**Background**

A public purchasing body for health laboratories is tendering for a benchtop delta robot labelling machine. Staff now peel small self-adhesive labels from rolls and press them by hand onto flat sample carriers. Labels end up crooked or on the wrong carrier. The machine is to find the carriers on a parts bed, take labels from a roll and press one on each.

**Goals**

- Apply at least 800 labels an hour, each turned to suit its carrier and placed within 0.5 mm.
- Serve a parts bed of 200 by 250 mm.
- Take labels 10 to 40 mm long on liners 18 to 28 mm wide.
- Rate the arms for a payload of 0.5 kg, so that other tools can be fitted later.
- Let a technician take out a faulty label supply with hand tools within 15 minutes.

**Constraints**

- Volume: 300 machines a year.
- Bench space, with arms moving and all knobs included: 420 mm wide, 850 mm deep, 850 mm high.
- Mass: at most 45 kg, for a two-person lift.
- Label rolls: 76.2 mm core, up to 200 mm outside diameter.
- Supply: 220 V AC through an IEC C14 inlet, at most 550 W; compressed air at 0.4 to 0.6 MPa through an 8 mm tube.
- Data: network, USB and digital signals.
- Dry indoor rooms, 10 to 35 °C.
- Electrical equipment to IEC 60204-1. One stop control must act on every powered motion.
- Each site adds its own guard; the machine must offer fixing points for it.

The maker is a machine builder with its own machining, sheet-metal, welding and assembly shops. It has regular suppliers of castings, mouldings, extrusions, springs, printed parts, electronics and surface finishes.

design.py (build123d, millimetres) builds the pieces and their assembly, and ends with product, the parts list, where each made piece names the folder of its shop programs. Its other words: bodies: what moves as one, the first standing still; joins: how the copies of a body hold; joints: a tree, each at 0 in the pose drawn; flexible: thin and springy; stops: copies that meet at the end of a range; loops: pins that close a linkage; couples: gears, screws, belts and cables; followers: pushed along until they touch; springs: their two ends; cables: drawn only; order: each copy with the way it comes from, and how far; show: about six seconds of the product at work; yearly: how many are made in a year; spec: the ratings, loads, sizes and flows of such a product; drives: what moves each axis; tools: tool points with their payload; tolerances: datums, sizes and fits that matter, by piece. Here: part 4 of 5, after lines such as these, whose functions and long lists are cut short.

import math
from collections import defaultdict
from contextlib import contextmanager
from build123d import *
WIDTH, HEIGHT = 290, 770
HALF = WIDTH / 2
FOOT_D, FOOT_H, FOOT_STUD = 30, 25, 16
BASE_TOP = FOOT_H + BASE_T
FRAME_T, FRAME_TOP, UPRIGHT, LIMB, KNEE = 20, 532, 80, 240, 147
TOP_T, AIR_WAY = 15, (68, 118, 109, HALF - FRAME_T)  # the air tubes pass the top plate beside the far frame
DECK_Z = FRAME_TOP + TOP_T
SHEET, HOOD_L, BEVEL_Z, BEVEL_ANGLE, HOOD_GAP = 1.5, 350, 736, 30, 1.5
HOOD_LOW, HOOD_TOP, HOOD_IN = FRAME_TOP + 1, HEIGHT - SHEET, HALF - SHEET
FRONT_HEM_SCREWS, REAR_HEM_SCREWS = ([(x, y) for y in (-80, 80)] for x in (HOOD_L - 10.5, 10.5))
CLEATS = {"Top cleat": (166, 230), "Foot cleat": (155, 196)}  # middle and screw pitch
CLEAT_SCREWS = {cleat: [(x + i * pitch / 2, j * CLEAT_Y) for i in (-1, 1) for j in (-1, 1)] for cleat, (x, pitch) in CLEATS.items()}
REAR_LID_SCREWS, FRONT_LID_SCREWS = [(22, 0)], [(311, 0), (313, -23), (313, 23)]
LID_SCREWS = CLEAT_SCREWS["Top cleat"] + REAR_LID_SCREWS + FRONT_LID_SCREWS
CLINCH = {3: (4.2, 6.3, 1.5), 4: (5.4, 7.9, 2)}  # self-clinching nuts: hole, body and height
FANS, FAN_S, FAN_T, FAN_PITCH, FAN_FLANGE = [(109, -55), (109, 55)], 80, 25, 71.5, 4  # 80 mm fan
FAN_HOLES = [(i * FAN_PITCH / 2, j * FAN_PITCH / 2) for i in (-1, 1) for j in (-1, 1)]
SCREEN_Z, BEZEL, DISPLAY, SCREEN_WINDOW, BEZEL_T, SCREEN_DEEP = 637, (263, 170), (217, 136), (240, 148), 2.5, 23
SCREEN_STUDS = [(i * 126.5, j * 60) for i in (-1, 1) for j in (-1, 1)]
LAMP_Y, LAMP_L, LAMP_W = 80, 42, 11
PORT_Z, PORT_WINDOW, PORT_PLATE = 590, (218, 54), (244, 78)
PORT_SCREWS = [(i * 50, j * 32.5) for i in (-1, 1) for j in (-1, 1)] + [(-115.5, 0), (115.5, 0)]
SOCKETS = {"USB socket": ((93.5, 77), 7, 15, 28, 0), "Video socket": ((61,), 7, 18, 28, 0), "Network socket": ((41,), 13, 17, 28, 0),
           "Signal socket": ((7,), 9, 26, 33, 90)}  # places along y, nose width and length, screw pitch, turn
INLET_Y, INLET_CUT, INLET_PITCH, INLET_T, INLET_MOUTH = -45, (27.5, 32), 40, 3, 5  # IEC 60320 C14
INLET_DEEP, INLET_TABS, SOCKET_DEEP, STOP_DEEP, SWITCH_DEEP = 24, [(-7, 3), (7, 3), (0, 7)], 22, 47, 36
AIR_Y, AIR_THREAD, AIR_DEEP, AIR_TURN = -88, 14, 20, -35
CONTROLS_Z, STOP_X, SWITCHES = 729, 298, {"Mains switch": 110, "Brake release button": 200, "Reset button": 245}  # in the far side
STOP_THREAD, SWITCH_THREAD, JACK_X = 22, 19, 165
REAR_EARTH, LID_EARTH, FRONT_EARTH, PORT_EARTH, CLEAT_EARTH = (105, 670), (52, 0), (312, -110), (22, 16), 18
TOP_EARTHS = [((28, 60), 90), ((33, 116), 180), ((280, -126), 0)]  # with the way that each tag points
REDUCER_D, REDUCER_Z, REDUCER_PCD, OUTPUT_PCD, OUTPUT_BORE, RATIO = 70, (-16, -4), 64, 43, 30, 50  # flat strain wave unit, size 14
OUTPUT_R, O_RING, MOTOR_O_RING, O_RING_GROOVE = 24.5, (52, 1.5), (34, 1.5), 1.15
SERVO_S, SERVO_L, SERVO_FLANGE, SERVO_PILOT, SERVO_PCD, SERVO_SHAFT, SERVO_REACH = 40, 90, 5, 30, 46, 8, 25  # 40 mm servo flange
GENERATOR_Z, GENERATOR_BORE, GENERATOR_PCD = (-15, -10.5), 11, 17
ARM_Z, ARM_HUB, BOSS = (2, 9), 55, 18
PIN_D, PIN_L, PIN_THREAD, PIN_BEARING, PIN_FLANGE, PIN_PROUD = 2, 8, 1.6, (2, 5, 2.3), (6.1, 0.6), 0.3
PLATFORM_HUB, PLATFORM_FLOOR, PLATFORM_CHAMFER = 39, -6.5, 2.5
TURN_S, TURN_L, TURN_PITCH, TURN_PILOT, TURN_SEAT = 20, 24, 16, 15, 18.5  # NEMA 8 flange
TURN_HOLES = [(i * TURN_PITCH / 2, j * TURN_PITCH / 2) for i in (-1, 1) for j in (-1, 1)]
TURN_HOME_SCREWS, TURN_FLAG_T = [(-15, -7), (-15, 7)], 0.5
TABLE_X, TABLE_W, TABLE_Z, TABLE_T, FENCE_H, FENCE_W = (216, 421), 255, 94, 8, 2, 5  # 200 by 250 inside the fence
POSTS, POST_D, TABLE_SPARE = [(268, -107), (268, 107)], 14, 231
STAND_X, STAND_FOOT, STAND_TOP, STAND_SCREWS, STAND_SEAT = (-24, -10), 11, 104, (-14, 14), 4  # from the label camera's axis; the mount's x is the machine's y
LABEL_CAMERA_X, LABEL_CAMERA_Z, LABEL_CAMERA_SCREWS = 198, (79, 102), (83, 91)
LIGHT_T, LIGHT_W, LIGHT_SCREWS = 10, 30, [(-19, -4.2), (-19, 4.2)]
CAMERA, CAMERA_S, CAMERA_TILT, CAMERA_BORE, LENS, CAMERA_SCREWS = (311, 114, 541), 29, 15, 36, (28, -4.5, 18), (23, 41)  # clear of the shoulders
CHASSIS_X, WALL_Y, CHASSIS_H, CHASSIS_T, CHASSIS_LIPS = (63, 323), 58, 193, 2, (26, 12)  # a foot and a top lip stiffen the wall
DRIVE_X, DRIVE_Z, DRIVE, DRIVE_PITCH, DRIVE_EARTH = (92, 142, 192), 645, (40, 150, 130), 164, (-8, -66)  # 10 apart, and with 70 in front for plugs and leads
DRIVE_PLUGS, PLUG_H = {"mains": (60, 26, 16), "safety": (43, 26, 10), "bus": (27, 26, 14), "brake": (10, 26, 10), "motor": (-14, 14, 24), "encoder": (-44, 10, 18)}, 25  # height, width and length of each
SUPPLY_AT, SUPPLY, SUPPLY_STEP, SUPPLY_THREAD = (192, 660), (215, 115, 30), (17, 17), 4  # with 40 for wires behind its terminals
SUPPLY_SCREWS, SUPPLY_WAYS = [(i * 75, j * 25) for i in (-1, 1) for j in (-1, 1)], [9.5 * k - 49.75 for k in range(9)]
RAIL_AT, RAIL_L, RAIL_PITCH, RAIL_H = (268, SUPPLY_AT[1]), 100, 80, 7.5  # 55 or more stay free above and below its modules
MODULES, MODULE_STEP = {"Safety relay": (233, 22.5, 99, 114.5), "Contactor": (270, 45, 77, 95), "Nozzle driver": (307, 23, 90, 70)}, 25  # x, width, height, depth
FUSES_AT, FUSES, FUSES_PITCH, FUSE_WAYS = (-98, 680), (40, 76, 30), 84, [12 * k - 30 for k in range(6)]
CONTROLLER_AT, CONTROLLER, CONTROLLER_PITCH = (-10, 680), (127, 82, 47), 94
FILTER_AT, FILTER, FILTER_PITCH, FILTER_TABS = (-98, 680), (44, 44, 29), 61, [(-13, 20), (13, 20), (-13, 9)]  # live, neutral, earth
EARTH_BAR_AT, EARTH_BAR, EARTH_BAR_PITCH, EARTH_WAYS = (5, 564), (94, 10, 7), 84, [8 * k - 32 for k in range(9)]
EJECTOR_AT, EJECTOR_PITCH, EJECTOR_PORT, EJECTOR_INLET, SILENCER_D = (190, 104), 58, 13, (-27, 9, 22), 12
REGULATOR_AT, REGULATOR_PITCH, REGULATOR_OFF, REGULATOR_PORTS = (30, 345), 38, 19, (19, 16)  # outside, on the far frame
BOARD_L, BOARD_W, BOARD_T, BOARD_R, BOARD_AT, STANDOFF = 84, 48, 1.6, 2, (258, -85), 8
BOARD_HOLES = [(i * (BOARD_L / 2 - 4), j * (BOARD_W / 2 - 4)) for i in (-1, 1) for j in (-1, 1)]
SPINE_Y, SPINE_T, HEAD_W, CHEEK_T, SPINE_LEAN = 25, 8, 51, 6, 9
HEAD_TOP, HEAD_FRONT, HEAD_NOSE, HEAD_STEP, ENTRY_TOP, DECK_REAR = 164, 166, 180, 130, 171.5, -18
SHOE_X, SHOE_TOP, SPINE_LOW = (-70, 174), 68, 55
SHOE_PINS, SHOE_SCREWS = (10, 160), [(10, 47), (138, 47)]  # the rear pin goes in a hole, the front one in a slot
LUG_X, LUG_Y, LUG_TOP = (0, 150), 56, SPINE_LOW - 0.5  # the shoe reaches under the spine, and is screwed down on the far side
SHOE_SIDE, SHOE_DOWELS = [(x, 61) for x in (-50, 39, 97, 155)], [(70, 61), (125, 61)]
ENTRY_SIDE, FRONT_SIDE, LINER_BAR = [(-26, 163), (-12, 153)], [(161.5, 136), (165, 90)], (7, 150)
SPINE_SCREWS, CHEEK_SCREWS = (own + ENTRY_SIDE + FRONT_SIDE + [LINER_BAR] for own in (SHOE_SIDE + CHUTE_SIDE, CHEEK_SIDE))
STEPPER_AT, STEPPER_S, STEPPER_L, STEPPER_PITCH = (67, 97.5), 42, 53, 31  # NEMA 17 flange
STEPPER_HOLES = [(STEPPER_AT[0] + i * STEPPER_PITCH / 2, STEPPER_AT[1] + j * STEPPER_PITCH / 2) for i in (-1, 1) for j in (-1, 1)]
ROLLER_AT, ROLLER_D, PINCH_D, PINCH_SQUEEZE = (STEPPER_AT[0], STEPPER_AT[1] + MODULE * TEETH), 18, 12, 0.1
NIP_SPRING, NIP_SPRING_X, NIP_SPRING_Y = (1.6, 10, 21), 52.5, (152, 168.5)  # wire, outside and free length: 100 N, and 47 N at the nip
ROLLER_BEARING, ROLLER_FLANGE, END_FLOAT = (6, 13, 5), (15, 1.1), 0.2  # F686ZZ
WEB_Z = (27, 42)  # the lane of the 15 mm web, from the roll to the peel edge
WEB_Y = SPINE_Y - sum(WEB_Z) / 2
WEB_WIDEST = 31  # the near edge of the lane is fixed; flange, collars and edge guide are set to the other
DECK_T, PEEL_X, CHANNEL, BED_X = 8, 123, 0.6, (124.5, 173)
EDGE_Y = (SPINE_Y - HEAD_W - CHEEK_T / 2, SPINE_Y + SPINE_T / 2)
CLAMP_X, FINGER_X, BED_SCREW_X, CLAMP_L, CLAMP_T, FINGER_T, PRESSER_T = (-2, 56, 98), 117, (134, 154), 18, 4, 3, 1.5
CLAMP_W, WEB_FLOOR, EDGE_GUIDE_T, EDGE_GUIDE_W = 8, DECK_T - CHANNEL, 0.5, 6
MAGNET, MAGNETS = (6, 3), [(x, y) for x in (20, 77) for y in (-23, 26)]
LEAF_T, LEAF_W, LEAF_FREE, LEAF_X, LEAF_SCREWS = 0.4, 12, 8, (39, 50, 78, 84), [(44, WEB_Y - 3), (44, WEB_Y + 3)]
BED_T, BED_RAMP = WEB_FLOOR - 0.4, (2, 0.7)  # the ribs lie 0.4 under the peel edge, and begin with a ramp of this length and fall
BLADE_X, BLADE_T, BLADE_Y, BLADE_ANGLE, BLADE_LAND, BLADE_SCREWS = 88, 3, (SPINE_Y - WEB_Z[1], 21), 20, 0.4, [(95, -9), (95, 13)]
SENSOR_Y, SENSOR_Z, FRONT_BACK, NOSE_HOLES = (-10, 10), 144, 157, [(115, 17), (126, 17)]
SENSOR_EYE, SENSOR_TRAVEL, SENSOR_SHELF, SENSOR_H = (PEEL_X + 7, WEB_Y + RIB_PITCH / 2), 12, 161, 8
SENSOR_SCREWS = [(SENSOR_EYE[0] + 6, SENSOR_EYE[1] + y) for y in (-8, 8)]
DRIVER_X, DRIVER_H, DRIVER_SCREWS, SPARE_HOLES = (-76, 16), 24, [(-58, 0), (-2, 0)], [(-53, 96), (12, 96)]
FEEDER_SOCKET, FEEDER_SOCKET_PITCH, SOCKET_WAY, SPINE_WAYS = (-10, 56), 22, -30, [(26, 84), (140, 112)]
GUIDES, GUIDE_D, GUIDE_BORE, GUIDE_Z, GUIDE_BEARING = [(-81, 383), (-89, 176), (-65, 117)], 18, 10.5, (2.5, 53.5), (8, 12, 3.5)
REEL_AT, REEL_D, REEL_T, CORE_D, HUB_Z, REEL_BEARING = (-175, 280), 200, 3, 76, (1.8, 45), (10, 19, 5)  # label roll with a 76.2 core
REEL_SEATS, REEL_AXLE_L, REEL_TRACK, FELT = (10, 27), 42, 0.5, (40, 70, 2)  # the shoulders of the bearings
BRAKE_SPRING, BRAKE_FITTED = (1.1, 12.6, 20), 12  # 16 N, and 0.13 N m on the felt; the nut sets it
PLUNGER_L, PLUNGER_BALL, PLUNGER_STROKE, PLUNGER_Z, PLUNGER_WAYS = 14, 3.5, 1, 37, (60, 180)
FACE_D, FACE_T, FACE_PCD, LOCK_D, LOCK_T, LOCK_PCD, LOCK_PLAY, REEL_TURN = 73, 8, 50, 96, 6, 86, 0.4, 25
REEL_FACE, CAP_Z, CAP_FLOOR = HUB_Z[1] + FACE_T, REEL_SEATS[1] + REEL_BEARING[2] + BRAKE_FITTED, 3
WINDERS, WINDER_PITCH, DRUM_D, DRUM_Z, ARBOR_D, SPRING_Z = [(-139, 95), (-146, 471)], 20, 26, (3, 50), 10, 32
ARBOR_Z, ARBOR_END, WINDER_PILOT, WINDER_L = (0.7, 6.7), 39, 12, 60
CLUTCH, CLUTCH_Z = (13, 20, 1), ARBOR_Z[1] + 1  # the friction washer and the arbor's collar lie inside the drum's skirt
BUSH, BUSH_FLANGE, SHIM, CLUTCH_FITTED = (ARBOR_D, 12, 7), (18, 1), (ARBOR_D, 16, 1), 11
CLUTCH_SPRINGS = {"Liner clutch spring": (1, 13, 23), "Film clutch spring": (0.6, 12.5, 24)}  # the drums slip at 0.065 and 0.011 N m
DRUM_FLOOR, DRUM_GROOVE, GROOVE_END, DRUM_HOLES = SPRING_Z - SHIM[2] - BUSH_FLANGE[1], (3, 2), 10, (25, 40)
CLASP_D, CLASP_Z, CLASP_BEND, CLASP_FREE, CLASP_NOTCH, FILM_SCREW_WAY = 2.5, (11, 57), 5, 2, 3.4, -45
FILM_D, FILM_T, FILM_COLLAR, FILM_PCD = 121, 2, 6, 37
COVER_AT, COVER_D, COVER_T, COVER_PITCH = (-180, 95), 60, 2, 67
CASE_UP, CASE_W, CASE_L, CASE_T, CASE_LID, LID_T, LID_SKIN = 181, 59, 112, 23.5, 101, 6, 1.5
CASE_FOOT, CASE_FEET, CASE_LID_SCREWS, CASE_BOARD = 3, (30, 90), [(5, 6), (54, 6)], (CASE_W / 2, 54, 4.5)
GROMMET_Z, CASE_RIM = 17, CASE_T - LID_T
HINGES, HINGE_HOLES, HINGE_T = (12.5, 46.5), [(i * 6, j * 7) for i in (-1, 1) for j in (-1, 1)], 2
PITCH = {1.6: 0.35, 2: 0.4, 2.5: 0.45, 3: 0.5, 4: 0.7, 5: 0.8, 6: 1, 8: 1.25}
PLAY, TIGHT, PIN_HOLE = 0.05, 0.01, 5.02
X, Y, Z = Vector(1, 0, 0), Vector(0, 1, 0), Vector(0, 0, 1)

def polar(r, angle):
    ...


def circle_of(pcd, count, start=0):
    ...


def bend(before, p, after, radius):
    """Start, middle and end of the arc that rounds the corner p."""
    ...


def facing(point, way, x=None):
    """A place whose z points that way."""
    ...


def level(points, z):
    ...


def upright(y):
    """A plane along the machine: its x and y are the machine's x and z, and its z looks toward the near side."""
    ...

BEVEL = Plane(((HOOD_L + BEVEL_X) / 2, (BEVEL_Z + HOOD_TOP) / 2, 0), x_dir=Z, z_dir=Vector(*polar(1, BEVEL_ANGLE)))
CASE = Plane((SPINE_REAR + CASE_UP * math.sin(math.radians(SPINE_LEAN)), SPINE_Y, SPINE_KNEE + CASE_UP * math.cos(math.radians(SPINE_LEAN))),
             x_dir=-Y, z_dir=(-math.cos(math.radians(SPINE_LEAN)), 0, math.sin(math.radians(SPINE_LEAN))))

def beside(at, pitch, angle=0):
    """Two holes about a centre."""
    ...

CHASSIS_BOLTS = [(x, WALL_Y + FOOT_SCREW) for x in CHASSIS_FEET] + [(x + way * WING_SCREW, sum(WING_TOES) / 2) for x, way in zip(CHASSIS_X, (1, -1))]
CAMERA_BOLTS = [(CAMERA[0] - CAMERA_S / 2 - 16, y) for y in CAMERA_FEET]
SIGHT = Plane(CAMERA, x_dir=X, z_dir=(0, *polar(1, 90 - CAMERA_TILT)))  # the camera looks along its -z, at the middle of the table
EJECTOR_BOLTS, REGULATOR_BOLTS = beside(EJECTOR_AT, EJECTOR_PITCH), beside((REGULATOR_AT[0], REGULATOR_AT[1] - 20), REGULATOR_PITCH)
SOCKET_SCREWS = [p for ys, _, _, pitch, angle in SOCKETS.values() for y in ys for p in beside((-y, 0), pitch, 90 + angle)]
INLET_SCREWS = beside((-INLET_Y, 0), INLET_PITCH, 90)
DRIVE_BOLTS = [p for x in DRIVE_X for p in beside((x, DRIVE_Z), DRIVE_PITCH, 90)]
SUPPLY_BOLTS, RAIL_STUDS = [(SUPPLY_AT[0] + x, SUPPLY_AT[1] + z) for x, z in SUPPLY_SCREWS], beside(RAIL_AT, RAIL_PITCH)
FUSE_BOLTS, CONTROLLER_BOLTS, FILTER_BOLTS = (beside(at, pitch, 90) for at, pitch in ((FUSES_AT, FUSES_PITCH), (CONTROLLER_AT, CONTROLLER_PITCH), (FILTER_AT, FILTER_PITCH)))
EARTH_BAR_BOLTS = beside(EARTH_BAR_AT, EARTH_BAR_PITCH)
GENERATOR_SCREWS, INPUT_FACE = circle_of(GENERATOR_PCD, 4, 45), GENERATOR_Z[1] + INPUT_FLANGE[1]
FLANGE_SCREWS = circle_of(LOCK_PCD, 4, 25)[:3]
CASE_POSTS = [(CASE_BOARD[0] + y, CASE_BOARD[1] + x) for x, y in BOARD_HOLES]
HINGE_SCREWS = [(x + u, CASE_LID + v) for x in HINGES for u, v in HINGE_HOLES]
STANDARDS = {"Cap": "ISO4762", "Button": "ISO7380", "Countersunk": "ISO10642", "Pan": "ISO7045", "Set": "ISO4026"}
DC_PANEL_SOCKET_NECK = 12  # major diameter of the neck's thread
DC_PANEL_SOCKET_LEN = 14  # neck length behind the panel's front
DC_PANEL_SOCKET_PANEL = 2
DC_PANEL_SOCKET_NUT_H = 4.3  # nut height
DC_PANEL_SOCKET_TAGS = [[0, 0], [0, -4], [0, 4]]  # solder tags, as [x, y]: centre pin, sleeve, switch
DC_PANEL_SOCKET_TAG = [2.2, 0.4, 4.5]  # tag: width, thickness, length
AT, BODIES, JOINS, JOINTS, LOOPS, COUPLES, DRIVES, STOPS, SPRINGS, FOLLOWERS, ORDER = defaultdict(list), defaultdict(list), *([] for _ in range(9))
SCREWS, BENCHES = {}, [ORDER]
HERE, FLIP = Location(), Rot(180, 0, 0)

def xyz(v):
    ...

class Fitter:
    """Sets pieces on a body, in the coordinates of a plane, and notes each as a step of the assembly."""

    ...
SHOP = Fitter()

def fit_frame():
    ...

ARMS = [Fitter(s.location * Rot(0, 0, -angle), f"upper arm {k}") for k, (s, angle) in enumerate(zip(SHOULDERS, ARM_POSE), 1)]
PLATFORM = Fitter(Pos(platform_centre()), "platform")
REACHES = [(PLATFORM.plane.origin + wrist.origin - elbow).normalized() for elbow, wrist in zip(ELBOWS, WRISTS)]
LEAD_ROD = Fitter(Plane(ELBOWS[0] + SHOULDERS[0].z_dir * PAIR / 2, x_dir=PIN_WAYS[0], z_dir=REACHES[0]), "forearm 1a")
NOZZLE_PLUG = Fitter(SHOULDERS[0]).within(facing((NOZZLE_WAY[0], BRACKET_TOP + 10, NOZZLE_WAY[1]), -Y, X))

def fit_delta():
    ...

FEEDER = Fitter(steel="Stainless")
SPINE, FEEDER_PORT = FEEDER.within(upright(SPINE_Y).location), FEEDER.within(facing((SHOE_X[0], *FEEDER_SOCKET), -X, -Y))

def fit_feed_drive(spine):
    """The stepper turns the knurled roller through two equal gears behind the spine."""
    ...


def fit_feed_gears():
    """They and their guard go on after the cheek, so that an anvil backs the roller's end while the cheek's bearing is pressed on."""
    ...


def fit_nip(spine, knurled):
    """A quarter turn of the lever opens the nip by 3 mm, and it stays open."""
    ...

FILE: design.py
def fit_deck():
    deck, (low, high) = FEEDER.within(Pos(0, 0, HEAD_TOP)), NIP_SPRING_Y
    spring = FEEDER.put("Nip spring", (NIP_SPRING_X, WEB_Y, low))
    SPRINGS.append({"copy": spring, "from": ["frame", [NIP_SPRING_X, WEB_Y, high]], "to": ["pinch rocker", [NIP_SPRING_X, WEB_Y, low]]})
    plate = deck.put("Deck")
    magnets = deck.put_all("Magnet", level(MAGNETS, DECK_T - MAGNET[1]), glue=plate)
    deck.put("Peel blade", (0, 0, WEB_FLOOR - BLADE_T))
    deck.screw("Countersunk", 3, 6, level(BLADE_SCREWS, WEB_FLOOR))
    deck.put("Edge guide", (0, 0, WEB_FLOOR))
    clamps = [(x, y, WEB_FLOOR + EDGE_GUIDE_T if y > 0 and x in CLAMP_X[::2] else DECK_T) for x in CLAMP_X for y in EDGE_Y]
    deck.put_all("Presser clamp", clamps)
    deck.screw("Button", 3, 20, [(x, y, z + CLAMP_T) for x, y, z in clamps])
    deck.put_all("Web finger", [Pos(FINGER_X, y, DECK_T) * Rot(0, 0, angle) for y, angle in zip(EDGE_Y, (0, 180))])
    deck.screw("Button", 3, 8, [(FINGER_X, y, DECK_T + FINGER_T) for y in EDGE_Y])
    deck.put("Pick bed")
    deck.screw("Cap", 3, 10, [(x, y, BED_T - 3.4) for x in BED_SCREW_X for y in EDGE_Y])
    with deck.aside("presser", Z, 20):
        presser = deck.put("Presser plate", (0, 0, DECK_T))
        deck.screw("Countersunk", 2, 5, level(LEAF_SCREWS, DECK_T), -Z)
        deck.put("Presser leaf")
        deck.put_all("Nut M2", level(LEAF_SCREWS, DECK_T + PRESSER_T + LEAF_T))
    JOINS.extend([presser, magnet, "magnet"] for magnet in magnets)


def fit_feeder_head(spine):
    knurled = fit_feed_drive(spine)
    shoe = SPINE.put("Feeder shoe", way=Z, travel=60)
    SPINE.put_all("Feeder dowel", level(SHOE_DOWELS, -6), -Z, press=shoe)
    SPINE.put_all("Feeder dowel", level(SHOE_DOWELS, HEAD_W - 8), press=shoe)
    FEEDER.put("Feed driver", (0, 0, SHOE_TOP))
    FEEDER.screw("Cap", 3, 10, level(DRIVER_SCREWS, SHOE_TOP + 4))
    SPINE.put("Entry block")
    with SPINE.aside("head front", Z, 60):
        SPINE.put("Head front")
        SPINE.screw("Button", 3, 6, [(HEAD_NOSE, *NOSE_HOLES[1])], X)
        with FEEDER.aside("label sensor", -X, 30):
            bracket = FEEDER.put("Sensor bracket")
            FEEDER.put_all("Clinch nut M3", [facing((FRONT_BACK - SHEET, y, SENSOR_Z), -X) for y in SENSOR_Y], -X, 10, press=bracket)
            FEEDER.put("Label sensor", (0, 0, SENSOR_SHELF - SHEET), -Z)
            FEEDER.screw("Button", 3, 6, level(SENSOR_SCREWS, SENSOR_SHELF))
        FEEDER.screw("Cap", 3, 10, [(HEAD_FRONT - 3.2, y, SENSOR_Z) for y in SENSOR_Y], X)
    SPINE.put("Liner bar", LINER_BAR)
    SPINE.put("Liner chute", travel=60)
    SPINE.screw("Cap", 3, 10, level(SPINE_SCREWS, 4 - SPINE_T), -Z)
    fit_nip(spine, knurled)
    with SPINE.aside("cheek", Z, 30):
        cheek = SPINE.put("Cheek", (0, 0, HEAD_W))
        SPINE.bearing("Roller bearing", Pos(*ROLLER_AT, HEAD_W + ROLLER_BEARING[2] - ROLLER_FLANGE[1]) * FLIP, -Z, cheek, knurled, "feed roller")
    SPINE.screw("Cap", 3, 10, level(CHEEK_SCREWS, HEAD_W + CHEEK_T - 3.2))
    fit_feed_gears()
    fit_deck()
    FEEDER_PORT.put("Feeder socket")
    FEEDER_PORT.screw("Cap", 3, 6, level(circle_of(FEEDER_SOCKET_PITCH, 2), 2))


def fit_guide(n, at):
    axle, roller = SPINE.within(Pos(*at)), SPINE.within(Pos(*at), f"guide roller {n}")
    axle.put("Guide axle")
    axle.screw("Cap", 4, 16, [(0, 0, -SPINE_T)], -Z)
    with axle.aside(roller.body, Z, 60):
        tube = roller.put("Guide roller")
        for z, way in zip(GUIDE_Z, (-Z, Z)):
            roller.bearing("Guide bearing", facing(Z * z - way * GUIDE_BEARING[2], way), way, tube, inner_body="frame")
        for z, way in zip(WEB_Z, (-Z, Z)):
            roller.put("Guide collar", facing(Z * z, way, X), way, 40)
            roller.screw("Set", 3, 3, [X * ((GUIDE_D - PLAY) / 2 + 3) + Z * z + way * 4.5], X)
    axle.put("Washer", (0, 0, GUIDE_Z[1] + END_FLOAT))
    axle.screw("Button", 4, 8, [(0, 0, GUIDE_Z[1] + END_FLOAT + 0.8)], lock=True)
    roller.joint(roller.body, "frame")


def fit_plunger(reel, n, angle):
    way = Vector(*polar(1, angle))
    at = reel.within(facing(way * CORE_D / 2 + Z * PLUNGER_Z, way, Z))
    ball, seat, under = at.within(body=f"core ball {n}"), 2 - PLUNGER_L, PLUNGER_STROKE - PLUNGER_BALL
    body, sphere, spring = at.step([at.set("Plunger body"), ball.set("Plunger ball", (0, 0, under + PLUNGER_BALL / 2)), at.set("Plunger spring", (0, 0, seat))], Z, 20)
    ball.joint(ball.body, reel.body, "slide", -Z, range=[0, PLUNGER_STROKE])
    STOPS.append({"joint": ball.body, "at": 0, "between": [sphere, body]})
    SPRINGS.append({"copy": spring, "from": [reel.body, at.point((0, 0, seat))], "to": [ball.body, at.point((0, 0, under))]})


def fit_supply_reel(spine):
    axle = SPINE.within(Pos(*REEL_AT))
    reel, (low, high) = axle.within(Rot(0, 0, REEL_TURN), "supply reel"), HUB_Z
    axle.put("Reel axle")
    axle.screw("Cap", 6, 20, [(0, 0, -SPINE_T)], -Z)
    felt = axle.put("Drag felt", travel=50, glue=spine)
    with axle.aside("supply reel", Z, 60):
        hub = reel.put("Reel hub")
        for z, way in zip(REEL_SEATS, (-Z, Z)):
            reel.bearing("Reel bearing", facing(Z * z, way), way, hub, inner_body="frame", travel=25)
        inner = reel.within(Pos(0, 0, WEB_Z[1] - WEB_WIDEST) * Rot(0, 0, 230) * FLIP)
        fit_reel_flange(inner, "inner flange", "Flange collar", CORE_D)
        for n, angle in enumerate(PLUNGER_WAYS, 1):
            fit_plunger(reel, n, angle)
        reel.put("Reel face", (0, 0, high))
        reel.screw("Cap", 4, 12, level(circle_of(FACE_PCD, 3), REEL_FACE - 4.5))
    axle.screw("Set", 5, 25, [(0, 0, REEL_FACE + 1.5)], lock=True)
    axle.put("Brake spring", (0, 0, CAP_Z - BRAKE_FITTED))
    axle.put("Reel cap", (0, 0, CAP_Z))
    axle.put("Lock nut M5", (0, 0, CAP_Z + CAP_FLOOR))
    fit_reel_flange(reel.within(Pos(0, 0, WEB_Z[1])), "outer flange", "Lock ring", FACE_D)
    reel.joint("supply reel", "frame", holds_by=[felt, hub])


def fit_reel_flange(at, group, ring, seat):
    """Its z = 0 lies against the roll."""
    with at.aside(group, Z, 30):
        at.put(ring, (0, 0, REEL_T))
        at.put("Reel flange", way=-Z)
        at.screw("Countersunk", 3, 8, level(FLANGE_SCREWS, 0), -Z)
    at.screw("Set", 3, 10, [(seat / 2 + 10, 0, REEL_T + LOCK_T / 2)], X)


def fit_winder(n, at, spring, flanges):
    """The motor runs a little too fast, and the drum slips on a friction washer. It runs on two bushes, and the lock nut sets the spring."""
    fixed = SPINE.within(Pos(*at))
    arbor, drum, (low, high) = fixed.within(body=f"winder {n}"), fixed.within(body=f"winder drum {n}"), ARBOR_Z
    motor = fixed.step([fixed.set("Winder motor", (0, 0, -SPINE_T)), arbor.set("Winder motor shaft", (0, 0, -SPINE_T))], -Z)
    fixed.screw("Countersunk", 3, 12, level(circle_of(WINDER_PITCH, 2, 90), 0))
    spindle = arbor.put("Winder arbor")
    arbor.screw("Set", 3, 6, [(0, 8.5, (low + high) / 2)], Y, lock=True)
    washer = arbor.put("Friction washer", (0, 0, high), travel=40, glue=spindle)
    with fixed.aside(drum.body, Z, 40):
        sleeve = drum.put("Winder drum")
        drum.put("Drum sleeve", (0, 0, CLUTCH_Z + 0.5), -Z, press=sleeve)
        drum.put("Drum bush", (0, 0, DRUM_FLOOR), press=sleeve)
    for name, place in flanges.items():
        flange = drum.within(place)  # its z = 0 lies against the film
        with fixed.aside(f"{name} film flange", Z, 60):
            flange.put("Film flange")
            flange.put("Film collar", (0, 0, FILM_T))
            flange.screw("Countersunk", 3, 8, level(circle_of(FILM_PCD, 2), 0), -Z)
        flange.screw("Set", 3, 10, [(*polar((DRUM_D - PLAY) / 2 + 10, FILM_SCREW_WAY), FILM_T + FILM_COLLAR / 2)], Vector(*polar(1, FILM_SCREW_WAY)))
    arbor.screw("Set", 5, 25, [(0, 0, DRUM_Z[1] + 1.5)], lock=True)
    for piece, z in (("Clutch shim", -SHIM[2]), (spring, 0), ("Large washer M5", CLUTCH_FITTED), ("Lock nut M5", CLUTCH_FITTED + 1)):
        arbor.put(piece, (0, 0, SPRING_Z + z))
    clasp = fixed.within(body=f"clasp {n}")
    clasp.joint(clasp.body, drum.body, "slide", range=[0, DRUM_Z[1] - CLASP_Z[0] + 3], comes_out=True, holds_by=[clasp.put("Winder clasp", travel=50), sleeve])
    arbor.joint(arbor.body, "frame")
    drum.joint(f"clutch {n}", arbor.body, holds_by=[washer, sleeve])
    DRIVES.append({"joint": arbor.body, "by": motor, "rated": 0.2, "peak": 0.5, "speed": 720})


def fit_feeder_case():
    case = FEEDER.within(CASE.location)
    case.put("Feeder case", way=X)
    case.screw("Cap", 3, 10, [(CASE_FOOT, y, -8) for y in CASE_FEET], X)
    case.put("IO board", Pos(*CASE_BOARD) * Rot(0, 0, 90))
    case.screw("Button", 3, 6, level(CASE_POSTS, CASE_BOARD[2] + BOARD_T))
    case.put("Cable grommet")
    case.put("Case lid", (0, 0, CASE_RIM))
    case.screw("Button", 3, 12, level(CASE_LID_SCREWS, CASE_T))
    case.put_all("Case hinge", [(x, CASE_LID, CASE_T) for x in HINGES])
    case.screw("Pan", 2, 6, level(HINGE_SCREWS, CASE_T + HINGE_T))


def fit_feeder():
    """It is slid in from behind, set down on two pins and screwed down from above; one plug connects it."""
    SHOP.put_all("Frame dowel", [(x, 0, BASE_TOP - 9) for x in SHOE_PINS], press="Base plate-1")
    with SHOP.aside("feeder", -X, [Z * 10, -X * 200]):
        spine = SPINE.put("Spine")
        SPINE.put("Spine cover", (*COVER_AT, -COVER_T))
        SPINE.screw("Button", 3, 6, level(beside(COVER_AT, COVER_PITCH, 90), 0))
        fit_feeder_head(spine)
        for n, at in enumerate(GUIDES, 1):
            fit_guide(n, at)
        fit_supply_reel(spine)
        flanges = {"inner": Pos(0, 0, WEB_Z[1] - WEB_WIDEST) * Rot(0, 0, 90) * FLIP, "outer": Pos(0, 0, WEB_Z[1])}
        for n, winder in enumerate(zip(WINDERS, CLUTCH_SPRINGS, ({}, flanges)), 1):
            fit_winder(n, *winder)
        fit_feeder_case()
        clips = [facing((x, 68, -SPINE_T), -Z, Y) for x in (-100, -160)] + [facing((-207, y, -SPINE_T), -Z, X) for y in (210, 340)]
        SPINE.put_all("Cable clip", clips, -Z, glue=spine)
    SHOP.screw("Cap", 6, 25, level(SHOE_SCREWS, LUG_TOP), travel=160)
    FEEDER_PORT.put("Feeder plug", press="Feeder socket-1")  # its latch holds it, and it pulls out by hand


def fit_table():
    stand, mount = sum(STAND_X) / 2, SHOP.within(Pos(LABEL_CAMERA_X, 0) * Rot(0, 0, 90))  # crosswise, in the gap between feeder and table
    with mount.aside("label camera", Z, 30):
        mount.put("Camera stand", facing((stand, 0, BASE_TOP), X, Y))
        mount.put("Label camera", way=X)
        mount.screw("Cap", 3, 12, [(STAND_X[0] + 6, 0, z) for z in LABEL_CAMERA_SCREWS], -X)
    mount.screw("Cap", 4, 16, [(stand, y, BASE_TOP + STAND_FOOT - STAND_SEAT) for y in STAND_SCREWS], Z, 100)
    block = mount.put("Light block", (0, 0, STAND_TOP))
    mount.screw("Cap", 3, 12, level(LIGHT_SCREWS, STAND_TOP + LIGHT_T - 3.5), Z, 70)
    mount.put("Ring light", (0, 0, STAND_TOP + LIGHT_T - 4), glue=block)
    SHOP.put_all("Table post", level(POSTS, BASE_TOP))
    SHOP.screw("Cap", 5, 20, level(POSTS, FOOT_H + 8), -Z)
    SHOP.put("Table", (0, 0, TABLE_Z), X, 60)
    SHOP.screw("Countersunk", 5, 16, level(POSTS, TABLE_Z + TABLE_T))


DRIVE_SIDE = Fitter(upright(WALL_Y))
SUPPLY_SIDE = Fitter(Plane((0, WALL_Y + CHASSIS_T, 0), x_dir=-X, z_dir=Y))
TOP = SHOP.within(Pos(0, 0, DECK_Z))
REAR_WING, FRONT_WING = (Fitter(Plane((x, 0, 0), x_dir=-Y, z_dir=-X)) for x in (CHASSIS_X[0], CHASSIS_X[1] - CHASSIS_T))  # their faces that look rearward


def mirrored(places):
    """The same places, on a face whose x runs against the machine's axis."""
    return [(-u, z) for u, z in places]


BOARD, SUPPLY_BASE = TOP.within(Pos(*BOARD_AT)), SUPPLY_SIDE.within(Pos(*mirrored([SUPPLY_AT])[0]))
DRIVE_BASES = [DRIVE_SIDE.within(Pos(x, DRIVE_Z)) for x in DRIVE_X]
DRIVE_TAGS = [base.within(Pos(*DRIVE_EARTH, DRIVE[2])) for base in DRIVE_BASES]
TOP_TAGS = [TOP.within(Pos(*at) * Rot(0, 0, angle)) for at, angle in TOP_EARTHS]
CONTROLLER_BASE, FILTER_BASE, EARTH_BAR_BASE = (REAR_WING.within(Pos(*at)) for at in mirrored([CONTROLLER_AT, FILTER_AT, EARTH_BAR_AT]))
FUSES_BASE, EJECTOR_BASE = FRONT_WING.within(Pos(*mirrored([FUSES_AT])[0])), TOP.within(Pos(*EJECTOR_AT))
REGULATOR_BASE = SHOP.within(Pos(REGULATOR_AT[0], HALF + REGULATOR_OFF, REGULATOR_AT[1]))

def fit_chassis():
    """Its nuts and studs are pressed in on the bench. The heads of the studs lie flush, and the nuts above and below the supply, which so seats flat."""
    with SHOP.aside("chassis", Z, 30):
        chassis = TOP.put("Chassis")
        SUPPLY_SIDE.put_all("Clinch nut M4", level(mirrored(DRIVE_BOLTS), 0), travel=10, press=chassis)
        for wing, places in ((REAR_WING, CONTROLLER_BOLTS + FILTER_BOLTS + EARTH_BAR_BOLTS), (FRONT_WING, FUSE_BOLTS)):
            wing.put_all("Clinch nut M4", [facing(p, -Z) for p in level(mirrored(places), -CHASSIS_T)], -Z, 10, press=chassis)
        DRIVE_SIDE.put_all("Rail stud", level(RAIL_STUDS, -CHASSIS_T), -Z, 12, press=chassis)
    TOP.screw("Cap", 4, 8, level(CHASSIS_BOLTS, CHASSIS_T), Z, CHASSIS_H + 10)
    SUPPLY_BASE.put("Power supply")
    DRIVE_SIDE.locked("Button", 6, level(SUPPLY_BOLTS, 0))
    rail = DRIVE_SIDE.put("Rail", RAIL_AT)
    DRIVE_SIDE.put_all("Nut M4", level(RAIL_STUDS, 1), travel=12)
    for name, (x, *_) in reversed(MODULES.items()):
        DRIVE_SIDE.put(name, (x, RAIL_AT[1]), -X, 110, clamp=rail)
    DRIVE_SIDE.put_all("Servo drive", [(x, DRIVE_Z, 0) for x in DRIVE_X])
    DRIVE_SIDE.locked("Cap", 10, level(DRIVE_BOLTS, 4))
    for tag in DRIVE_TAGS:
        tag.earth(6)
    CONTROLLER_BASE.put("Vision controller")
    CONTROLLER_BASE.locked("Cap", 10, level(circle_of(CONTROLLER_PITCH, 2, 90), 4))
    FILTER_BASE.step([FILTER_BASE.set("Mains filter")] + [FILTER_BASE.set("Mains filter pole", (x, 0, z)) for x, z in FILTER_TABS[:2]])
    FILTER_BASE.locked("Cap", 6, level(circle_of(FILTER_PITCH, 2, 90), 1))
    EARTH_BAR_BASE.put("Earth bar")
    EARTH_BAR_BASE.locked("Cap", 12, level(circle_of(EARTH_BAR_PITCH, 2), EARTH_BAR[2]))
    FUSES_BASE.put("Fuse block")
    FUSES_BASE.screw("Cap", 4, 8, level(circle_of(FUSES_PITCH, 2, 90), 4))


def fit_electrics():
    BOARD.put_all("Standoff", BOARD_HOLES)
    BOARD.put("IO board", (0, 0, STANDOFF))
    BOARD.screw("Button", 3, 6, level(BOARD_HOLES, STANDOFF + BOARD_T))
    for tag in TOP_TAGS:
        tag.earth(8)
    fit_chassis()
    EJECTOR_BASE.put("Ejector", travel=[Z * TOP_T, Y * 60])
    TOP.screw("Cap", 4, 10, level(EJECTOR_BOLTS, 4), Z, CHASSIS_H + 10)
    REGULATOR_BASE.put("Filter regulator", way=Y)
    SHOP.screw("Cap", 4, 10, [(x, HALF + 2, z) for x, z in REGULATOR_BOLTS], Y)
    with SHOP.aside("top camera", SIGHT.z_dir, 40):
        sight = Fitter(SIGHT)
        TOP.put("Camera bracket", facing((CAMERA[0] - CAMERA_S / 2, 0, 0), Y, -X))
        sight.put("Top camera", way=X)
        sight.screw("Cap", 3, 6, [(-CAMERA_S / 2 - CHASSIS_T, 0, z) for z in CAMERA_SCREWS], -X)
    TOP.screw("Cap", 4, 8, level(CAMERA_BOLTS, CHASSIS_T))


FRONT = Fitter(Plane((HOOD_L, 0, SCREEN_Z), x_dir=Y, z_dir=X))
PORTS = Fitter(Plane((SHEET, 0, PORT_Z), x_dir=-Y, z_dir=-X))
LAMPS = Fitter(upright(0).location * BEVEL.location)
INLET = PORTS.within(Pos(-INLET_Y, 0) * Rot(0, 0, -90))
FAR_SIDE = Fitter(Plane((0, HALF, CONTROLS_Z), x_dir=-X, z_dir=Y))
PORT_STUD = PORTS.within(facing((*PORT_EARTH, -SHEET), -Z, Y))
REAR_STUD, LID_STUD = Fitter(Plane((SHEET, *REAR_EARTH), x_dir=-Z, z_dir=X)), Fitter(Plane((*LID_EARTH, HOOD_TOP), x_dir=-Y, z_dir=-Z))
FRONT_STUD = Fitter(Plane((*FRONT_EARTH, HOOD_TOP - SHEET), x_dir=-X, z_dir=-Z))
CLEAT_STUDS = {side: Fitter(Plane((CLEATS["Foot cleat"][0], side * (HOOD_IN - CLEAT_EARTH), DECK_Z + SHEET), x_dir=-side * X, z_dir=Z)) for side in (-1, 1)}


def fit_end_panel(piece, screws, stud):
    panel = SHOP.put(piece, upright(0).location)
    SHOP.put_all("Clinch nut M3", [facing((*p, HOOD_TOP - SHEET), -Z) for p in screws], -Z, 10, press=panel)
    stud.studs([(0, 0)], panel)
    stud.earth()
    return panel


def fit_side_panel(piece, side):
    panel = SHOP.put(piece, upright(HALF if side > 0 else -HOOD_IN).location)
    for name, z, up in (("Foot cleat", DECK_Z, Z), ("Top cleat", HOOD_TOP, -Z)):
        at = SHOP.within(facing((CLEATS[name][0], side * HOOD_IN, z), (-side * Y).cross(up), -side * Y))
        with SHOP.aside(f"{name.lower()} of the {piece.lower()}", -side * Y, 60):
            cleat = at.put(name, weld=panel)
            SHOP.put_all("Clinch nut M3", [facing(Vector(x, y, z) + up * SHEET, up) for x, y in CLEAT_SCREWS[name] if y * side > 0], up, 10, press=cleat)
            if up == Z:
                CLEAT_STUDS[side].studs([(0, 0)], cleat)
        if up == Z:
            CLEAT_STUDS[side].earth()


def fit_controls():
    """The stop button stands 39 proud of the side, at its front edge, where a palm strikes it."""
    stop = FAR_SIDE.within(Pos(-STOP_X, 0))
    stop.step([stop.set("Stop button collar"), stop.set("Stop button head")], Z, 30)
    stop.put("Stop button nut", Pos(0, 0, -SHEET) * FLIP, -Z)
    stop.put("Stop button contacts", way=-Z)
    for name, x in SWITCHES.items():
        FAR_SIDE.put(name, (-x, 0, 0), travel=40)
        FAR_SIDE.put(f"{name} nut", Pos(-x, 0, -SHEET) * FLIP, -Z, 40)
    jack = FAR_SIDE.within(Pos(-JACK_X, 0))
    jack.step([jack.set("Brake release jack"), jack.set("Brake release jack contacts")], Z, 40)
    jack.put("Brake release jack nut", (0, 0, DC_PANEL_SOCKET_PANEL - SHEET), -Z, 40)


def fit_ports():
    with PORTS.aside("port plate", -Z, 30):
        plate = PORTS.put("Port plate")
        PORTS.put_all("Clinch nut M3", [facing((*p, -SHEET), -Z) for p in PORT_SCREWS + INLET_SCREWS], -Z, 10, press=plate)
        PORT_STUD.studs([(0, 0)], plate)
        PORT_STUD.earth()
        for name, (ys, _, _, _, angle) in SOCKETS.items():
            PORTS.put_all(name, [Pos(-y, 0, -SHEET) * Rot(0, 0, angle) for y in ys], -Z)
        PORTS.screw("Button", 3, 5, level(SOCKET_SCREWS, 0))
        INLET.put("Mains inlet", travel=40)
        PORTS.screw("Countersunk", 3, 6, level(INLET_SCREWS, INLET_T))
    PORTS.screw("Button", 3, 5, level(PORT_SCREWS, SHEET))
    PORTS.put("Air inlet", Pos(-AIR_Y, 0) * Rot(0, 0, AIR_TURN))
    PORTS.put("Air inlet nut", facing((-AIR_Y, 0, -SHEET), -Z), -Z)


def fit_hood():
    """The box is wired while it stands open all round. The ends go on first and are plugged in through the open sides."""
    with SHOP.aside("rear panel", -X, 60):
        fit_end_panel("Rear panel", REAR_LID_SCREWS, REAR_STUD)
        fit_ports()
    with SHOP.aside("front panel", X, 60):
        panel = fit_end_panel("Front panel", FRONT_LID_SCREWS, FRONT_STUD)
        FRONT.step([FRONT.set("Screen"), FRONT.set("Screen gasket"), FRONT.set("Screen glass")], Z, 40)
        FRONT.put_all("Nut M3", [facing((*p, -SHEET), -Z) for p in SCREEN_STUDS], -Z, 10)
        LAMPS.put_all("Status lamp", [(y, 0, 0) for y in (-LAMP_Y, LAMP_Y)], -Z, 90, glue=panel)
    SHOP.screw("Button", 4, 8, level(FRONT_HEM_SCREWS + REAR_HEM_SCREWS, HOOD_LOW), -Z)
    with SHOP.aside("far panel", Y, 60):
        fit_side_panel("Far panel", 1)
        fit_controls()
    with SHOP.aside("near panel", -Y, 60):
        fit_side_panel("Near panel", -1)
    SHOP.screw("Cap", 3, 16, level(CLEAT_SCREWS["Foot cleat"], FRAME_TOP + 4), -Z, 22)
    with SHOP.aside("lid", Z, 40):
        LID_STUD.studs([(0, 0)], SHOP.put("Lid", (0, 0, HOOD_TOP)))
        LID_STUD.earth()
        for at in FANS:
            fan = SHOP.within(Pos(*at, HOOD_TOP) * FLIP)
            fan.step([fan.set("Fan frame"), fan.set("Fan rotor")])
            for p in FAN_HOLES:
                fan.put("Nut M4", (*p, FAN_FLANGE), Vector(*p).normalized(), 12)
            fan.screw("Button", 4, 10, level(FAN_HOLES, -SHEET), -Z)
    SHOP.screw("Button", 3, 6, level(LID_SCREWS, HEIGHT))
    INLET.put("Mains plug", press="Mains inlet-1")  # its contact springs hold it, and it pulls out by hand


fit_frame()
fit_feeder()
fit_table()
fit_delta()
fit_electrics()
fit_hood()


# Parts list

GREY, BLUE, RED, BLACK = (f"{colour} anodised" for colour in ("#6e6e6e", "#1440b4", "#c8242a", "#1c1c1c"))
GREY_PAINT, BLACK_PAINT, BRIGHT = "#6e6e6e paint", "#1c1c1c paint", "aluminium"
ALU, STRONG_ALU, SHEET_ALU, STAINLESS, FREE_STAINLESS = "aluminium 6061-T6", "aluminium 7075-T6", "aluminium 5052-H32", "stainless steel 304", "stainless steel 303"
MADE = {
    (ALU, GREY): ["Base plate", "Near frame", "Far frame", "Top plate", "Table"],
    (SHEET_ALU, GREY): ["Cable strap"],
    ("steel DC01", GREY_PAINT): ["Near panel", "Far panel", "Front panel", "Rear panel", "Top cleat", "Foot cleat", "Lid", "Port plate"],
    ("galvanised steel DX51D", "zinc steel"): ["Chassis", "Camera bracket", "Sensor bracket"],
    ("FR4", "green plastic"): ["IO board"],
    (ALU, BLUE): ["Shoulder bracket"],
    (STRONG_ALU, BLUE): ["Upper arm", "Cross shaft", "Rod fork"],
    (STRONG_ALU, RED): ["Forearm tube"],
    (ALU, BLACK): ["Motor adapter", "Nozzle holder", "Flange collar"],
    (STRONG_ALU, BLACK): ["Platform"],
    (ALU, BRIGHT): ["Camera stand", "Light block", "Spine", "Cheek", "Feeder shoe", "Entry block", "Head front", "Deck", "Pick bed", "Pinch rocker", "Liner chute", "Guide roller",
                    "Guide collar", "Reel face", "Reel cap", "Lock ring", "Film collar", "Winder drum", "Feeder case", "Case lid"],
    (SHEET_ALU, BRIGHT): ["Spine cover", "Film flange"],
    (SHEET_ALU, BLACK): ["Reel flange"],
    (STAINLESS, "stainless steel"): ["Nozzle flag", "Presser clamp", "Web finger", "Edge guide", "Release lever"],
    ("stainless steel 430", "stainless steel"): ["Presser plate"],
    ("stainless spring steel 301", "stainless steel"): ["Presser leaf", "Winder clasp"],
    (FREE_STAINLESS, "stainless steel"): ["Table post", "Liner bar", "Feed roller", "Guide axle", "Reel axle", "Winder arbor", "Release cam", "Input hub"],
    ("stainless steel 420", "ground steel"): ["Peel blade"],
    ("steel C45", "blackened steel"): ["Feed gear"],
    ("acetal (POM)", "black plastic"): ["Reel hub"],
    ("PA12", "dark grey plastic"): ["Gear guard"],
}


def threads(d, points, way, depth, male=False, pitch=None):
    """Threads that start at these points and run that way."""
    return [{"male": male, "d": d, "pitch": pitch or PITCH[d], "from": xyz(p), "to": xyz(Vector(p) + way * depth)} for p in points]


def bought(name, material, finish, grams, tapped_holes=None, **more):
    return {"bought": name, "material": material, "finish": finish, "grams": grams, **({"threads": tapped_holes} if tapped_holes else {}), **more}


def rings(piece, name, inner, outer):
    return {f"{piece} {ring} ring": bought(name, "bearing steel", "bright steel", grams) for ring, grams in (("inner", inner), ("outer", outer))}


REDUCER = "strain wave reducer, flat unit with crossed roller bearing, size 14, 50 to 1"
SERVO = "AC servo motor 40 mm, 100 W, 0.32 N m, 3000 rpm rated and 6000 at most, brake 0.32 N m, 17 bit encoder"
TURN_MOTOR = "hollow shaft stepper motor 20 x 24, 0.018 N m, 0.6 A"
SWIVEL, NOZZLE = "rotary push-in elbow M5, 4 mm tube", "sprung pick and place nozzle, 3 mm stroke"
FEED_MOTOR, WINDER_MOTOR = "closed-loop stepper motor 42 x 53 with encoder, 0.55 N m", "gear motor 28 mm, 24 V, 120 rpm, 0.2 N m"
SCREEN, FAN = "touch screen 10.1 inch, 24 V 8 W", "axial fan 80 x 80 x 25, 24 V, 2.4 W"
STOP, MAINS, AIR = "red mushroom emergency stop, 22 mm, latching, two opening contacts", "latching mains switch 19 mm, 2 poles, 250 V 5 A", "bulkhead push-in elbow M14, 8 mm tube"
PLUNGER, RESET = "ball plunger M6 x 14, 7 to 14 N, with thread lock", "momentary push button 19 mm, one closing contact, 24 V"
RELEASE, JACK = "momentary push button 19 mm, three closing contacts, 24 V 1 A", "DC barrel socket, panel 5.5 x 2.5, M12, 24 V 5 A"
LABEL_CAMERA, LINE_FILTER = "USB camera 20 mm with lens and LED ring light, 5 V 3 W", "mains filter 250 V 6 A, with 6.3 mm tabs"
ORIGIN = [(0, 0, 0)]
BOUGHT = {
    "Foot": bought("rubber foot 30 x 25 with stud M8 x 16", "rubber", "black rubber", 32, threads(8, ORIGIN, Z, FOOT_STUD, True)),
    "Frame dowel": {"bought": "ISO2338 5x16"}, "Short dowel": {"bought": "ISO2338 4x12"}, "Feeder dowel": {"bought": "ISO2338 4x14"},
    "Tube pin": bought("coiled spring pin 1.5 x 6", "stainless steel", "stainless steel", 0.06), "Pinch roller pin": {"bought": "ISO2338 4x28"}, "Rocker pin": {"bought": "ISO2338 5x60"},
    "Fork screw": bought("precision shoulder screw 2 x 8, M1.6, with thread lock", "alloy steel", "blackened steel", 0.4, threads(PIN_THREAD, ORIGIN, -Z, 2.5, True)),
    "Nut M2": {"bought": "ISO4032 M2"}, "Lock nut M5": {"bought": "ISO7040 M5"}, "Magnet": {"bought": "MAGNET 6x3"},
    **{f"Large washer M{d}": bought(f"large washer ISO7093 M{d}, {3 * d} x 1", "stainless steel", "stainless steel", grams) for d, grams in ((4, 0.8), (5, 1.2))},
    "Nut M3": {"bought": "ISO4032 M3"}, "Nut M4": {"bought": "ISO4032 M4"}, "Washer": {"bought": "ISO7089 M4"}, "Clinch stud": {"bought": "STUD M4x10"}, "Rail stud": {"bought": "STUD M4x8"},
    **{f"Clinch nut M{d}": {"bought": f"CLINCH M{d}"} for d in CLINCH},
    "Toothed lock washer": bought("toothed lock washer DIN 6797 A 4.3", "spring steel", "zinc steel", 0.1),
    "Cable grommet": bought("slit rubber grommet strip for five leads", "rubber", "black rubber", 3),
    **{piece: {"bought": f"ORING {bore}x{cord}", "material": "rubber NBR", "finish": "black rubber"}
       for piece, (bore, cord) in (("Reducer O-ring", O_RING), ("Motor O-ring", MOTOR_O_RING))},
    "Motor cable seal": bought("slit rubber cable seal 52 x 16", "rubber", "black rubber", 5),
    "Loom seal": bought("slit rubber cable seal 20", "rubber", "black rubber", 2), "Nozzle cable seal": bought("slit rubber cable seal 14", "rubber", "black rubber", 1),
    "Air tube seal": bought("slit rubber cable seal 50 x 16", "rubber", "black rubber", 6),
    "Platform cable clamp": bought("nylon P-clip 5 mm, 6 wide, M3, black", "pa6", "black plastic", 0.2),
    "Base grommet": bought("open rubber grommet 14, bore 10", "rubber", "black rubber", 0.7),
    "Cable clip": bought("self-adhesive cable clip 26 x 14", "pa6", "grey plastic", 1),
    **{piece: bought("cable tie 2.5 x 100", "pa6", "black plastic", 0.2, flexible=True) for piece in ("Arm tie", "Forearm tie")},
    "Standoff": bought("male-female hexagon standoff M3 x 8 + 6", "brass", "brass", 1.7, threads(3, ORIGIN, -Z, 6, True) + threads(3, [(0, 0, STANDOFF)], -Z, 6)),
    "Snap ring": bought("round wire snap ring DIN 7993 A8, on a shaft 8, wire 0.8", "spring steel", "blackened steel", 0.09, flexible=True),
    **rings("Cross shaft bearing", "flanged ball bearing MF128ZZ, 8 x 12 x 3.5", 0.4, 0.7),
    **rings("Fork bearing", "flanged ball bearing 2 x 5 x 2.3, shielded, wide inner ring", 0.07, 0.16),
    **rings("Roller bearing", "flanged ball bearing F686ZZ, 6 x 13 x 5", 1, 2),
    **rings("Guide bearing", "ball bearing MR128ZZ, 8 x 12 x 3.5", 0.4, 0.6),
    **{f"Reel bearing {ring} ring": {"bought": "BEARING 6800"} for ring in ("inner", "outer")},
    "Reducer housing": bought(REDUCER, "alloy steel", "blackened steel", 175, threads(3, level(circle_of(REDUCER_PCD, 4, 22.5), REDUCER_Z[0]), Z, 8)),
    "Reducer output": bought(REDUCER, "alloy steel", "bright steel", 95, threads(3, level(circle_of(OUTPUT_PCD, 12, 15), ARM_Z[0]), -Z, 7)),
    "Wave generator": bought(REDUCER, "bearing steel", "bright steel", 30, threads(3, level(GENERATOR_SCREWS, GENERATOR_Z[1]), -Z, GENERATOR_Z[1] - GENERATOR_Z[0])),
    "Reducer seal": bought(REDUCER, "rubber NBR", "black rubber", 1),
    "Servo motor": bought(SERVO, "aluminium", BLACK_PAINT, 480), "Servo rotor": bought(SERVO, "steel", "ground steel", 90, threads(3, [(0, 0, SERVO_REACH)], -Z, 6)),
    "Home sensor": bought("fork light barrier 24 V, home switch", "pbt", "black plastic", 4),
    "Nozzle motor": bought(TURN_MOTOR, "laminated steel", BLACK_PAINT, 38, threads(2, level(TURN_HOLES, PLATFORM_FLOOR), Z, 3.5)),
    "Nozzle motor shaft": bought(TURN_MOTOR, FREE_STAINLESS, "ground steel", 10, threads(5, [(0, 0, TURN_SEAT)], -Z, 5)),
    "Nozzle home sensor": bought("miniature fork light barrier 24 V, home switch", "pbt", "black plastic", 2),
    "Swivel stem": bought(SWIVEL, "brass", "white plastic", 7, threads(5, [(0, 0, TURN_SEAT + TURN_FLAG_T)], -Z, 4, True)),
    "Swivel elbow": bought(SWIVEL, "pbt", "white plastic", 3),
    "Nozzle body": bought(NOZZLE, "aluminium", BLACK, 4), "Nozzle tip": bought(NOZZLE, FREE_STAINLESS, "blackened steel", 1.3),
    "Nozzle spring": bought(NOZZLE, "spring steel", "bright steel", 0.1),
    "Feed motor": bought(FEED_MOTOR, "aluminium", BRIGHT, 350, threads(3, [(x - STEPPER_AT[0], y - STEPPER_AT[1], 0) for x, y in STEPPER_HOLES], -Z, 5)),
    "Feed motor encoder": bought(FEED_MOTOR, "pbt", "black plastic", 5), "Feed motor shaft": bought(FEED_MOTOR, "steel", "ground steel", 75),
    "Winder motor": bought(WINDER_MOTOR, "steel", "zinc steel", 130, threads(3, level(circle_of(WINDER_PITCH, 2, 90), 0), -Z, 5.5)),
    "Winder motor shaft": bought(WINDER_MOTOR, "steel", "ground steel", 8),
    "Pinch roller": bought("polyurethane roller 12 x 14 on a plain bush, 4 mm bore", "rubber", "black rubber", 2),
    "Drag felt": bought("hard felt washer 40 x 70 x 2, self-adhesive", "felt", "grey felt", 1.8),
    "Friction washer": bought("friction washer {} x {} x {}, rubber-bonded cork".format(*CLUTCH), "cork", "black rubber", 0.15),
    "Drum sleeve": bought("plain bush 10 x 12 x 7, plastic", "pa6", "grey plastic", 0.35),
    "Drum bush": bought("flanged plain bush 10 x 12 x 7, flange 18, plastic", "pa6", "grey plastic", 0.56),
    "Clutch shim": bought("shim ring 10 x 16 x 1, steel, DIN 988", "steel", "bright steel", 0.95),
    **{piece: bought("compression spring {} x {} x {}, {} N/mm".format(*spring, rate), "spring steel", "bright steel", grams) for piece, spring, rate, grams in
       (("Nip spring", NIP_SPRING, 22.5, 2.9), ("Brake spring", BRAKE_SPRING, 2, 1.9), *zip(CLUTCH_SPRINGS, CLUTCH_SPRINGS.values(), (1.3, 0.2), (1.5, 0.5)))},
    "Plunger body": bought(PLUNGER, "stainless steel", "stainless steel", 1.9, threads(6, ORIGIN, -Z, PLUNGER_L, True)),
    "Plunger ball": bought(PLUNGER, "stainless steel", "stainless steel", 0.18), "Plunger spring": bought(PLUNGER, "spring steel", "bright steel", 0.1),
    "Feed driver": bought("closed-loop stepper driver 24 V 3 A", "aluminium", BRIGHT, 170),
    "Feeder socket": bought("keyed panel socket, 8 poles, 5 A", "zinc", BRIGHT, 8), "Feeder plug": bought("keyed angled plug, 8 poles, 5 A", "zinc", BRIGHT, 10),
    "Label sensor": bought("reflex label sensor 24 V", "pbt", "black plastic", 5, threads(3, level(SENSOR_SCREWS, 0), -Z, 6)),
    "Case hinge": bought("miniature hinge 19 x 20", "stainless steel", "stainless steel", 8),
    "Label camera": bought(LABEL_CAMERA, "aluminium", BRIGHT, 30, threads(3, [(STAND_X[1], 0, z) for z in LABEL_CAMERA_SCREWS], X, 5.5)),
    "Ring light": bought(LABEL_CAMERA, "pc", "dark grey plastic", 3),
    "Top camera": bought("USB camera 29 mm, 6 megapixels, with motor-focus lens and LED ring, 5 V 4 W", "aluminium", BLACK, 70, threads(3, [(-CAMERA_S / 2, 0, z) for z in CAMERA_SCREWS], X, 5.5)),
    "Servo drive": bought("AC servo drive 230 V 100 W, 3 A peak, with brake relay and STO, 40 x 150 x 130", "aluminium", "dark grey plastic", 800, threads(4, [(*DRIVE_EARTH, DRIVE[2])], -Z, 7)),
    "Power supply": bought("enclosed power supply 24 V 200 W, 8.8 A, 215 x 115 x 30", "aluminium", BRIGHT, 660, threads(4, level(SUPPLY_SCREWS, 0), Z, SUPPLY_THREAD)),
    "Mains filter": bought(LINE_FILTER, "steel", "tin", 67), "Mains filter pole": bought(LINE_FILTER, "pa6", "black plastic", 4),
    "Earth bar": bought("brass earth bar, nine ways of 6 mm2", "brass", "brass", 50),
    "Rail": bought("top hat rail 35 x 7.5", "zinc steel", "zinc steel", 33),
    "Contactor": bought("contactor 3 poles 9 A with mirror contact, 24 V coil, on a rail clip", "pa6", "grey plastic", 480),
    "Safety relay": bought("safety relay 24 V, two channels, watched reset, three contacts of 6 A, on a rail clip", "pa6", "yellow plastic", 170),
    "Vision controller": bought("fanless vision and motion controller 24 V 30 W, 127 x 82 x 47", "aluminium", BLACK, 650),
    "Nozzle driver": bought("stepper driver 24 V 1 A, on a rail clip", "pa6", "black plastic", 100),
    "Fuse block": bought("fused distribution block 24 V, six blade fuses in two groups, with through terminals", "pa6", "black plastic", 90),
    "Earth tag": bought("ring terminal M4", "copper", "tin", 1),
    "Ejector": bought("vacuum ejector with two 24 V valves, vacuum switch, suction filter and silencer", "pbt", "grey plastic", 125),
    "Filter regulator": bought("filter regulator 0.05 to 0.7 MPa, 5 micron, with gauge, bowl with drain cock, push-in elbows and bracket", "aluminium", BRIGHT, 190),
    "Screen": bought(SCREEN, "aluminium", "#3a3a3a paint", 950, threads(3, level(SCREEN_STUDS, 0), -Z, 6, True)),
    "Screen glass": bought(SCREEN, "glass", "white plastic", 90), "Screen gasket": bought(SCREEN, "rubber", "black rubber", 3),
    "Status lamp": bought("LED status lamp 24 V 0.5 W", "pc", "#6e6e6e plastic", 4),
    "Fan frame": bought(FAN, "pbt", "black plastic", 44), "Fan rotor": bought(FAN, "pbt", "black plastic", 30),
    **{name: bought(f"panel mount {name.lower()}", "pbt", "#8c8c8c plastic", 12, threads(3, level(circle_of(pitch, 2, 90), 0), -Z, 4)) for name, (_, _, _, pitch, _) in SOCKETS.items()},
    "Mains inlet": bought("IEC appliance inlet C14, 10 A, with 4 A fuse, screwed, 4.8 mm tabs", "pa6", "black plastic", 18),
    "Mains plug": bought("mains cord with C13 connector, 3 x 1 mm2", "pvc", "black plastic", 45),
    "Air inlet": bought(AIR, "pbt", "white plastic", 22, threads(AIR_THREAD, ORIGIN, -Z, AIR_DEEP, True, 1)),
    "Air inlet nut": bought(AIR, "brass", "nickel", 4, threads(AIR_THREAD, ORIGIN, Z, 4, pitch=1)),
    "Stop button collar": bought(STOP, "pa6", "yellow plastic", 14, threads(STOP_THREAD, ORIGIN, -Z, 16, True, 1.5)),
    "Stop button head": bought(STOP, "pa6", "red plastic", 14), "Stop button contacts": bought(STOP, "pa6", "grey plastic", 28),
    "Stop button nut": bought(STOP, "pa6", "grey plastic", 4, threads(STOP_THREAD, ORIGIN, Z, 6, pitch=1.5)),
    "Mains switch": bought(MAINS, "pa6", "black plastic", 12, threads(SWITCH_THREAD, ORIGIN, -Z, 14, True, 1)),  # an insulating body, as the painted panel would not earth a metal one
    **{piece: bought(name, "stainless steel", "stainless steel", 22, threads(SWITCH_THREAD, ORIGIN, -Z, 14, True, 1)) for piece, name in (("Brake release button", RELEASE), ("Reset button", RESET))},
    **{f"{piece} nut": bought(name, "brass", "nickel", 3, threads(SWITCH_THREAD, ORIGIN, Z, 3, pitch=1)) for piece, name in zip(SWITCHES, (MAINS, RELEASE, RESET))},
    "Brake release jack": bought(JACK, "pa6, glass-filled", "black plastic", 2.01, threads(DC_PANEL_SOCKET_NECK, ORIGIN, -Z, DC_PANEL_SOCKET_LEN, True, 1)),
    "Brake release jack contacts": bought(JACK, "brass, nickel-plated", "nickel", 0.55),
    "Brake release jack nut": bought(JACK, "brass, nickel-plated", "nickel", 2.07, threads(DC_PANEL_SOCKET_NECK, [(0, 0, -DC_PANEL_SOCKET_PANEL)], -Z, DC_PANEL_SOCKET_NUT_H, pitch=1)),
    **{piece: {"bought": f"{STANDARDS[kind]} M{d}x{length}", "finish": "blackened steel" if piece.startswith("Black") else "stainless steel"} for piece, (kind, d, length) in SCREWS.items()},
}

# Cables and air tubes

BLACK_LEAD, GREY_LEAD, BROWN_LEAD, BLUE_LEAD, EARTH_LEAD = (f"{colour} rubber" for colour in ("black", "grey", "brown", "blue", "green"))
AIR_TUBE, CLEAR_TUBE, TWIN = "black plastic", "white plastic", 1.3  # two cores on one terminal lie this far from its middle


def rounded(d, corners, on=SHOP):
    """The stations of a cable through these corners of a body, each rounded to a little over three diameters."""
    points = [Vector(corner) for corner in corners]
    points = points[:1] + [p for a, p, b in zip(points, points[1:], points[2:]) if (p - a).get_angle(b - p) > 0.1] + points[-1:]
    ways = [(b - a).normalized() for a, b in zip(points, points[1:])]
    stations = [(points[0], ways[0])]
    for before, p, after, into, out in zip(points, points[1:], points[2:], ways, ways[1:]):
        stations += zip(bend(before, p, after, math.ceil(3 * d + 0.5)), (into, (into + out).normalized(), out))
    stations.append((points[-1], ways[-1]))
    kept = [(p, way) for (p, way), (ahead, _) in zip(stations, stations[1:]) if (ahead - p).length > 0.2] + stations[-1:]
    return [[on.body, on.point(p), on.way(way)] for p, way in kept]


def lead(d, finish, *corners):
    return {"d": d, "finish": finish, "through": rounded(d, corners)}


def square(start, end, axes, *places):
    """The corners of a run along these axes in turn. The last leg along each axis ends level with the end, and any other at the next of the places."""
    corners, places = [list(start)], iter(places)
    for k, axis in enumerate(axes):
        corners.append([(next(places) if axis in axes[k + 1:] else goal) if name == axis else here for name, here, goal in zip("xyz", corners[-1], end)])
    return corners[:-1] + [end]


def wire(d, finish, *run):
    return lead(d, finish, *square(*run))


def onward(d, finish, corners, *run):
    return lead(d, finish, *corners[:-1], *square(corners[-1], *run))


# Where a cable meets each unit. An end is 1 above and -1 below, and a side 1 or -1 where two cables share a terminal or plug.

def inlet_tab(k):
    return INLET.point((*INLET_TABS[k], -INLET_DEEP - 8))


def filter_tab(k, end):
    return FILTER_BASE.point((FILTER_TABS[k][0], end * (FILTER[1] / 2 + 10), FILTER_TABS[k][1]))


def switch_pin(name, way):
    return FAR_SIDE.point(Vector(-SWITCHES[name], 0, -SWITCH_DEEP) + way * 4.5)


def jack_tab(k):
    return FAR_SIDE.point((-JACK_X, DC_PANEL_SOCKET_TAGS[k][1], -DC_PANEL_SOCKET_LEN - DC_PANEL_SOCKET_TAG[2]))


def supply_way(k, side=0, d=2.5):
    return SUPPLY_BASE.point(((SUPPLY[0] - SUPPLY_STEP[0]) / 2 + 3.3, SUPPLY_WAYS[k] + side * TWIN, SUPPLY_STEP[1] + d / 2))


def module_way(name, across, end, tier=0):
    x, _, high, depth = MODULES[name]
    return DRIVE_SIDE.point((x + across, RAIL_AT[1] + end * high / 2, RAIL_H + depth - MODULE_STEP - 8 - 14 * tier))


def drive_plug(k, name, side=0):
    return DRIVE_BASES[k].point((7 * side, DRIVE_PLUGS[name][0], DRIVE[2] + PLUG_H))


def fuse_way(k, side):
    return FUSES_BASE.point((side * FUSES[0] / 2, FUSE_WAYS[k], FUSES[2] - 10))


def controller_socket(y, end, tier=0):
    return CONTROLLER_BASE.point((CONTROLLER_AT[0] - y, end * CONTROLLER[1] / 2, CONTROLLER[2] - 11 - 14 * tier))


def panel_socket(name, k=0):
    return PORTS.point((-SOCKETS[name][0][k], 0, -SHEET - SOCKET_DEEP))


def earth_way(k):
    return EARTH_BAR_BASE.point((EARTH_WAYS[k], 0, EARTH_BAR[2] / 2))


def tag_end(tag, side=0):
    return tag.point((15, side * TWIN, 2.7))
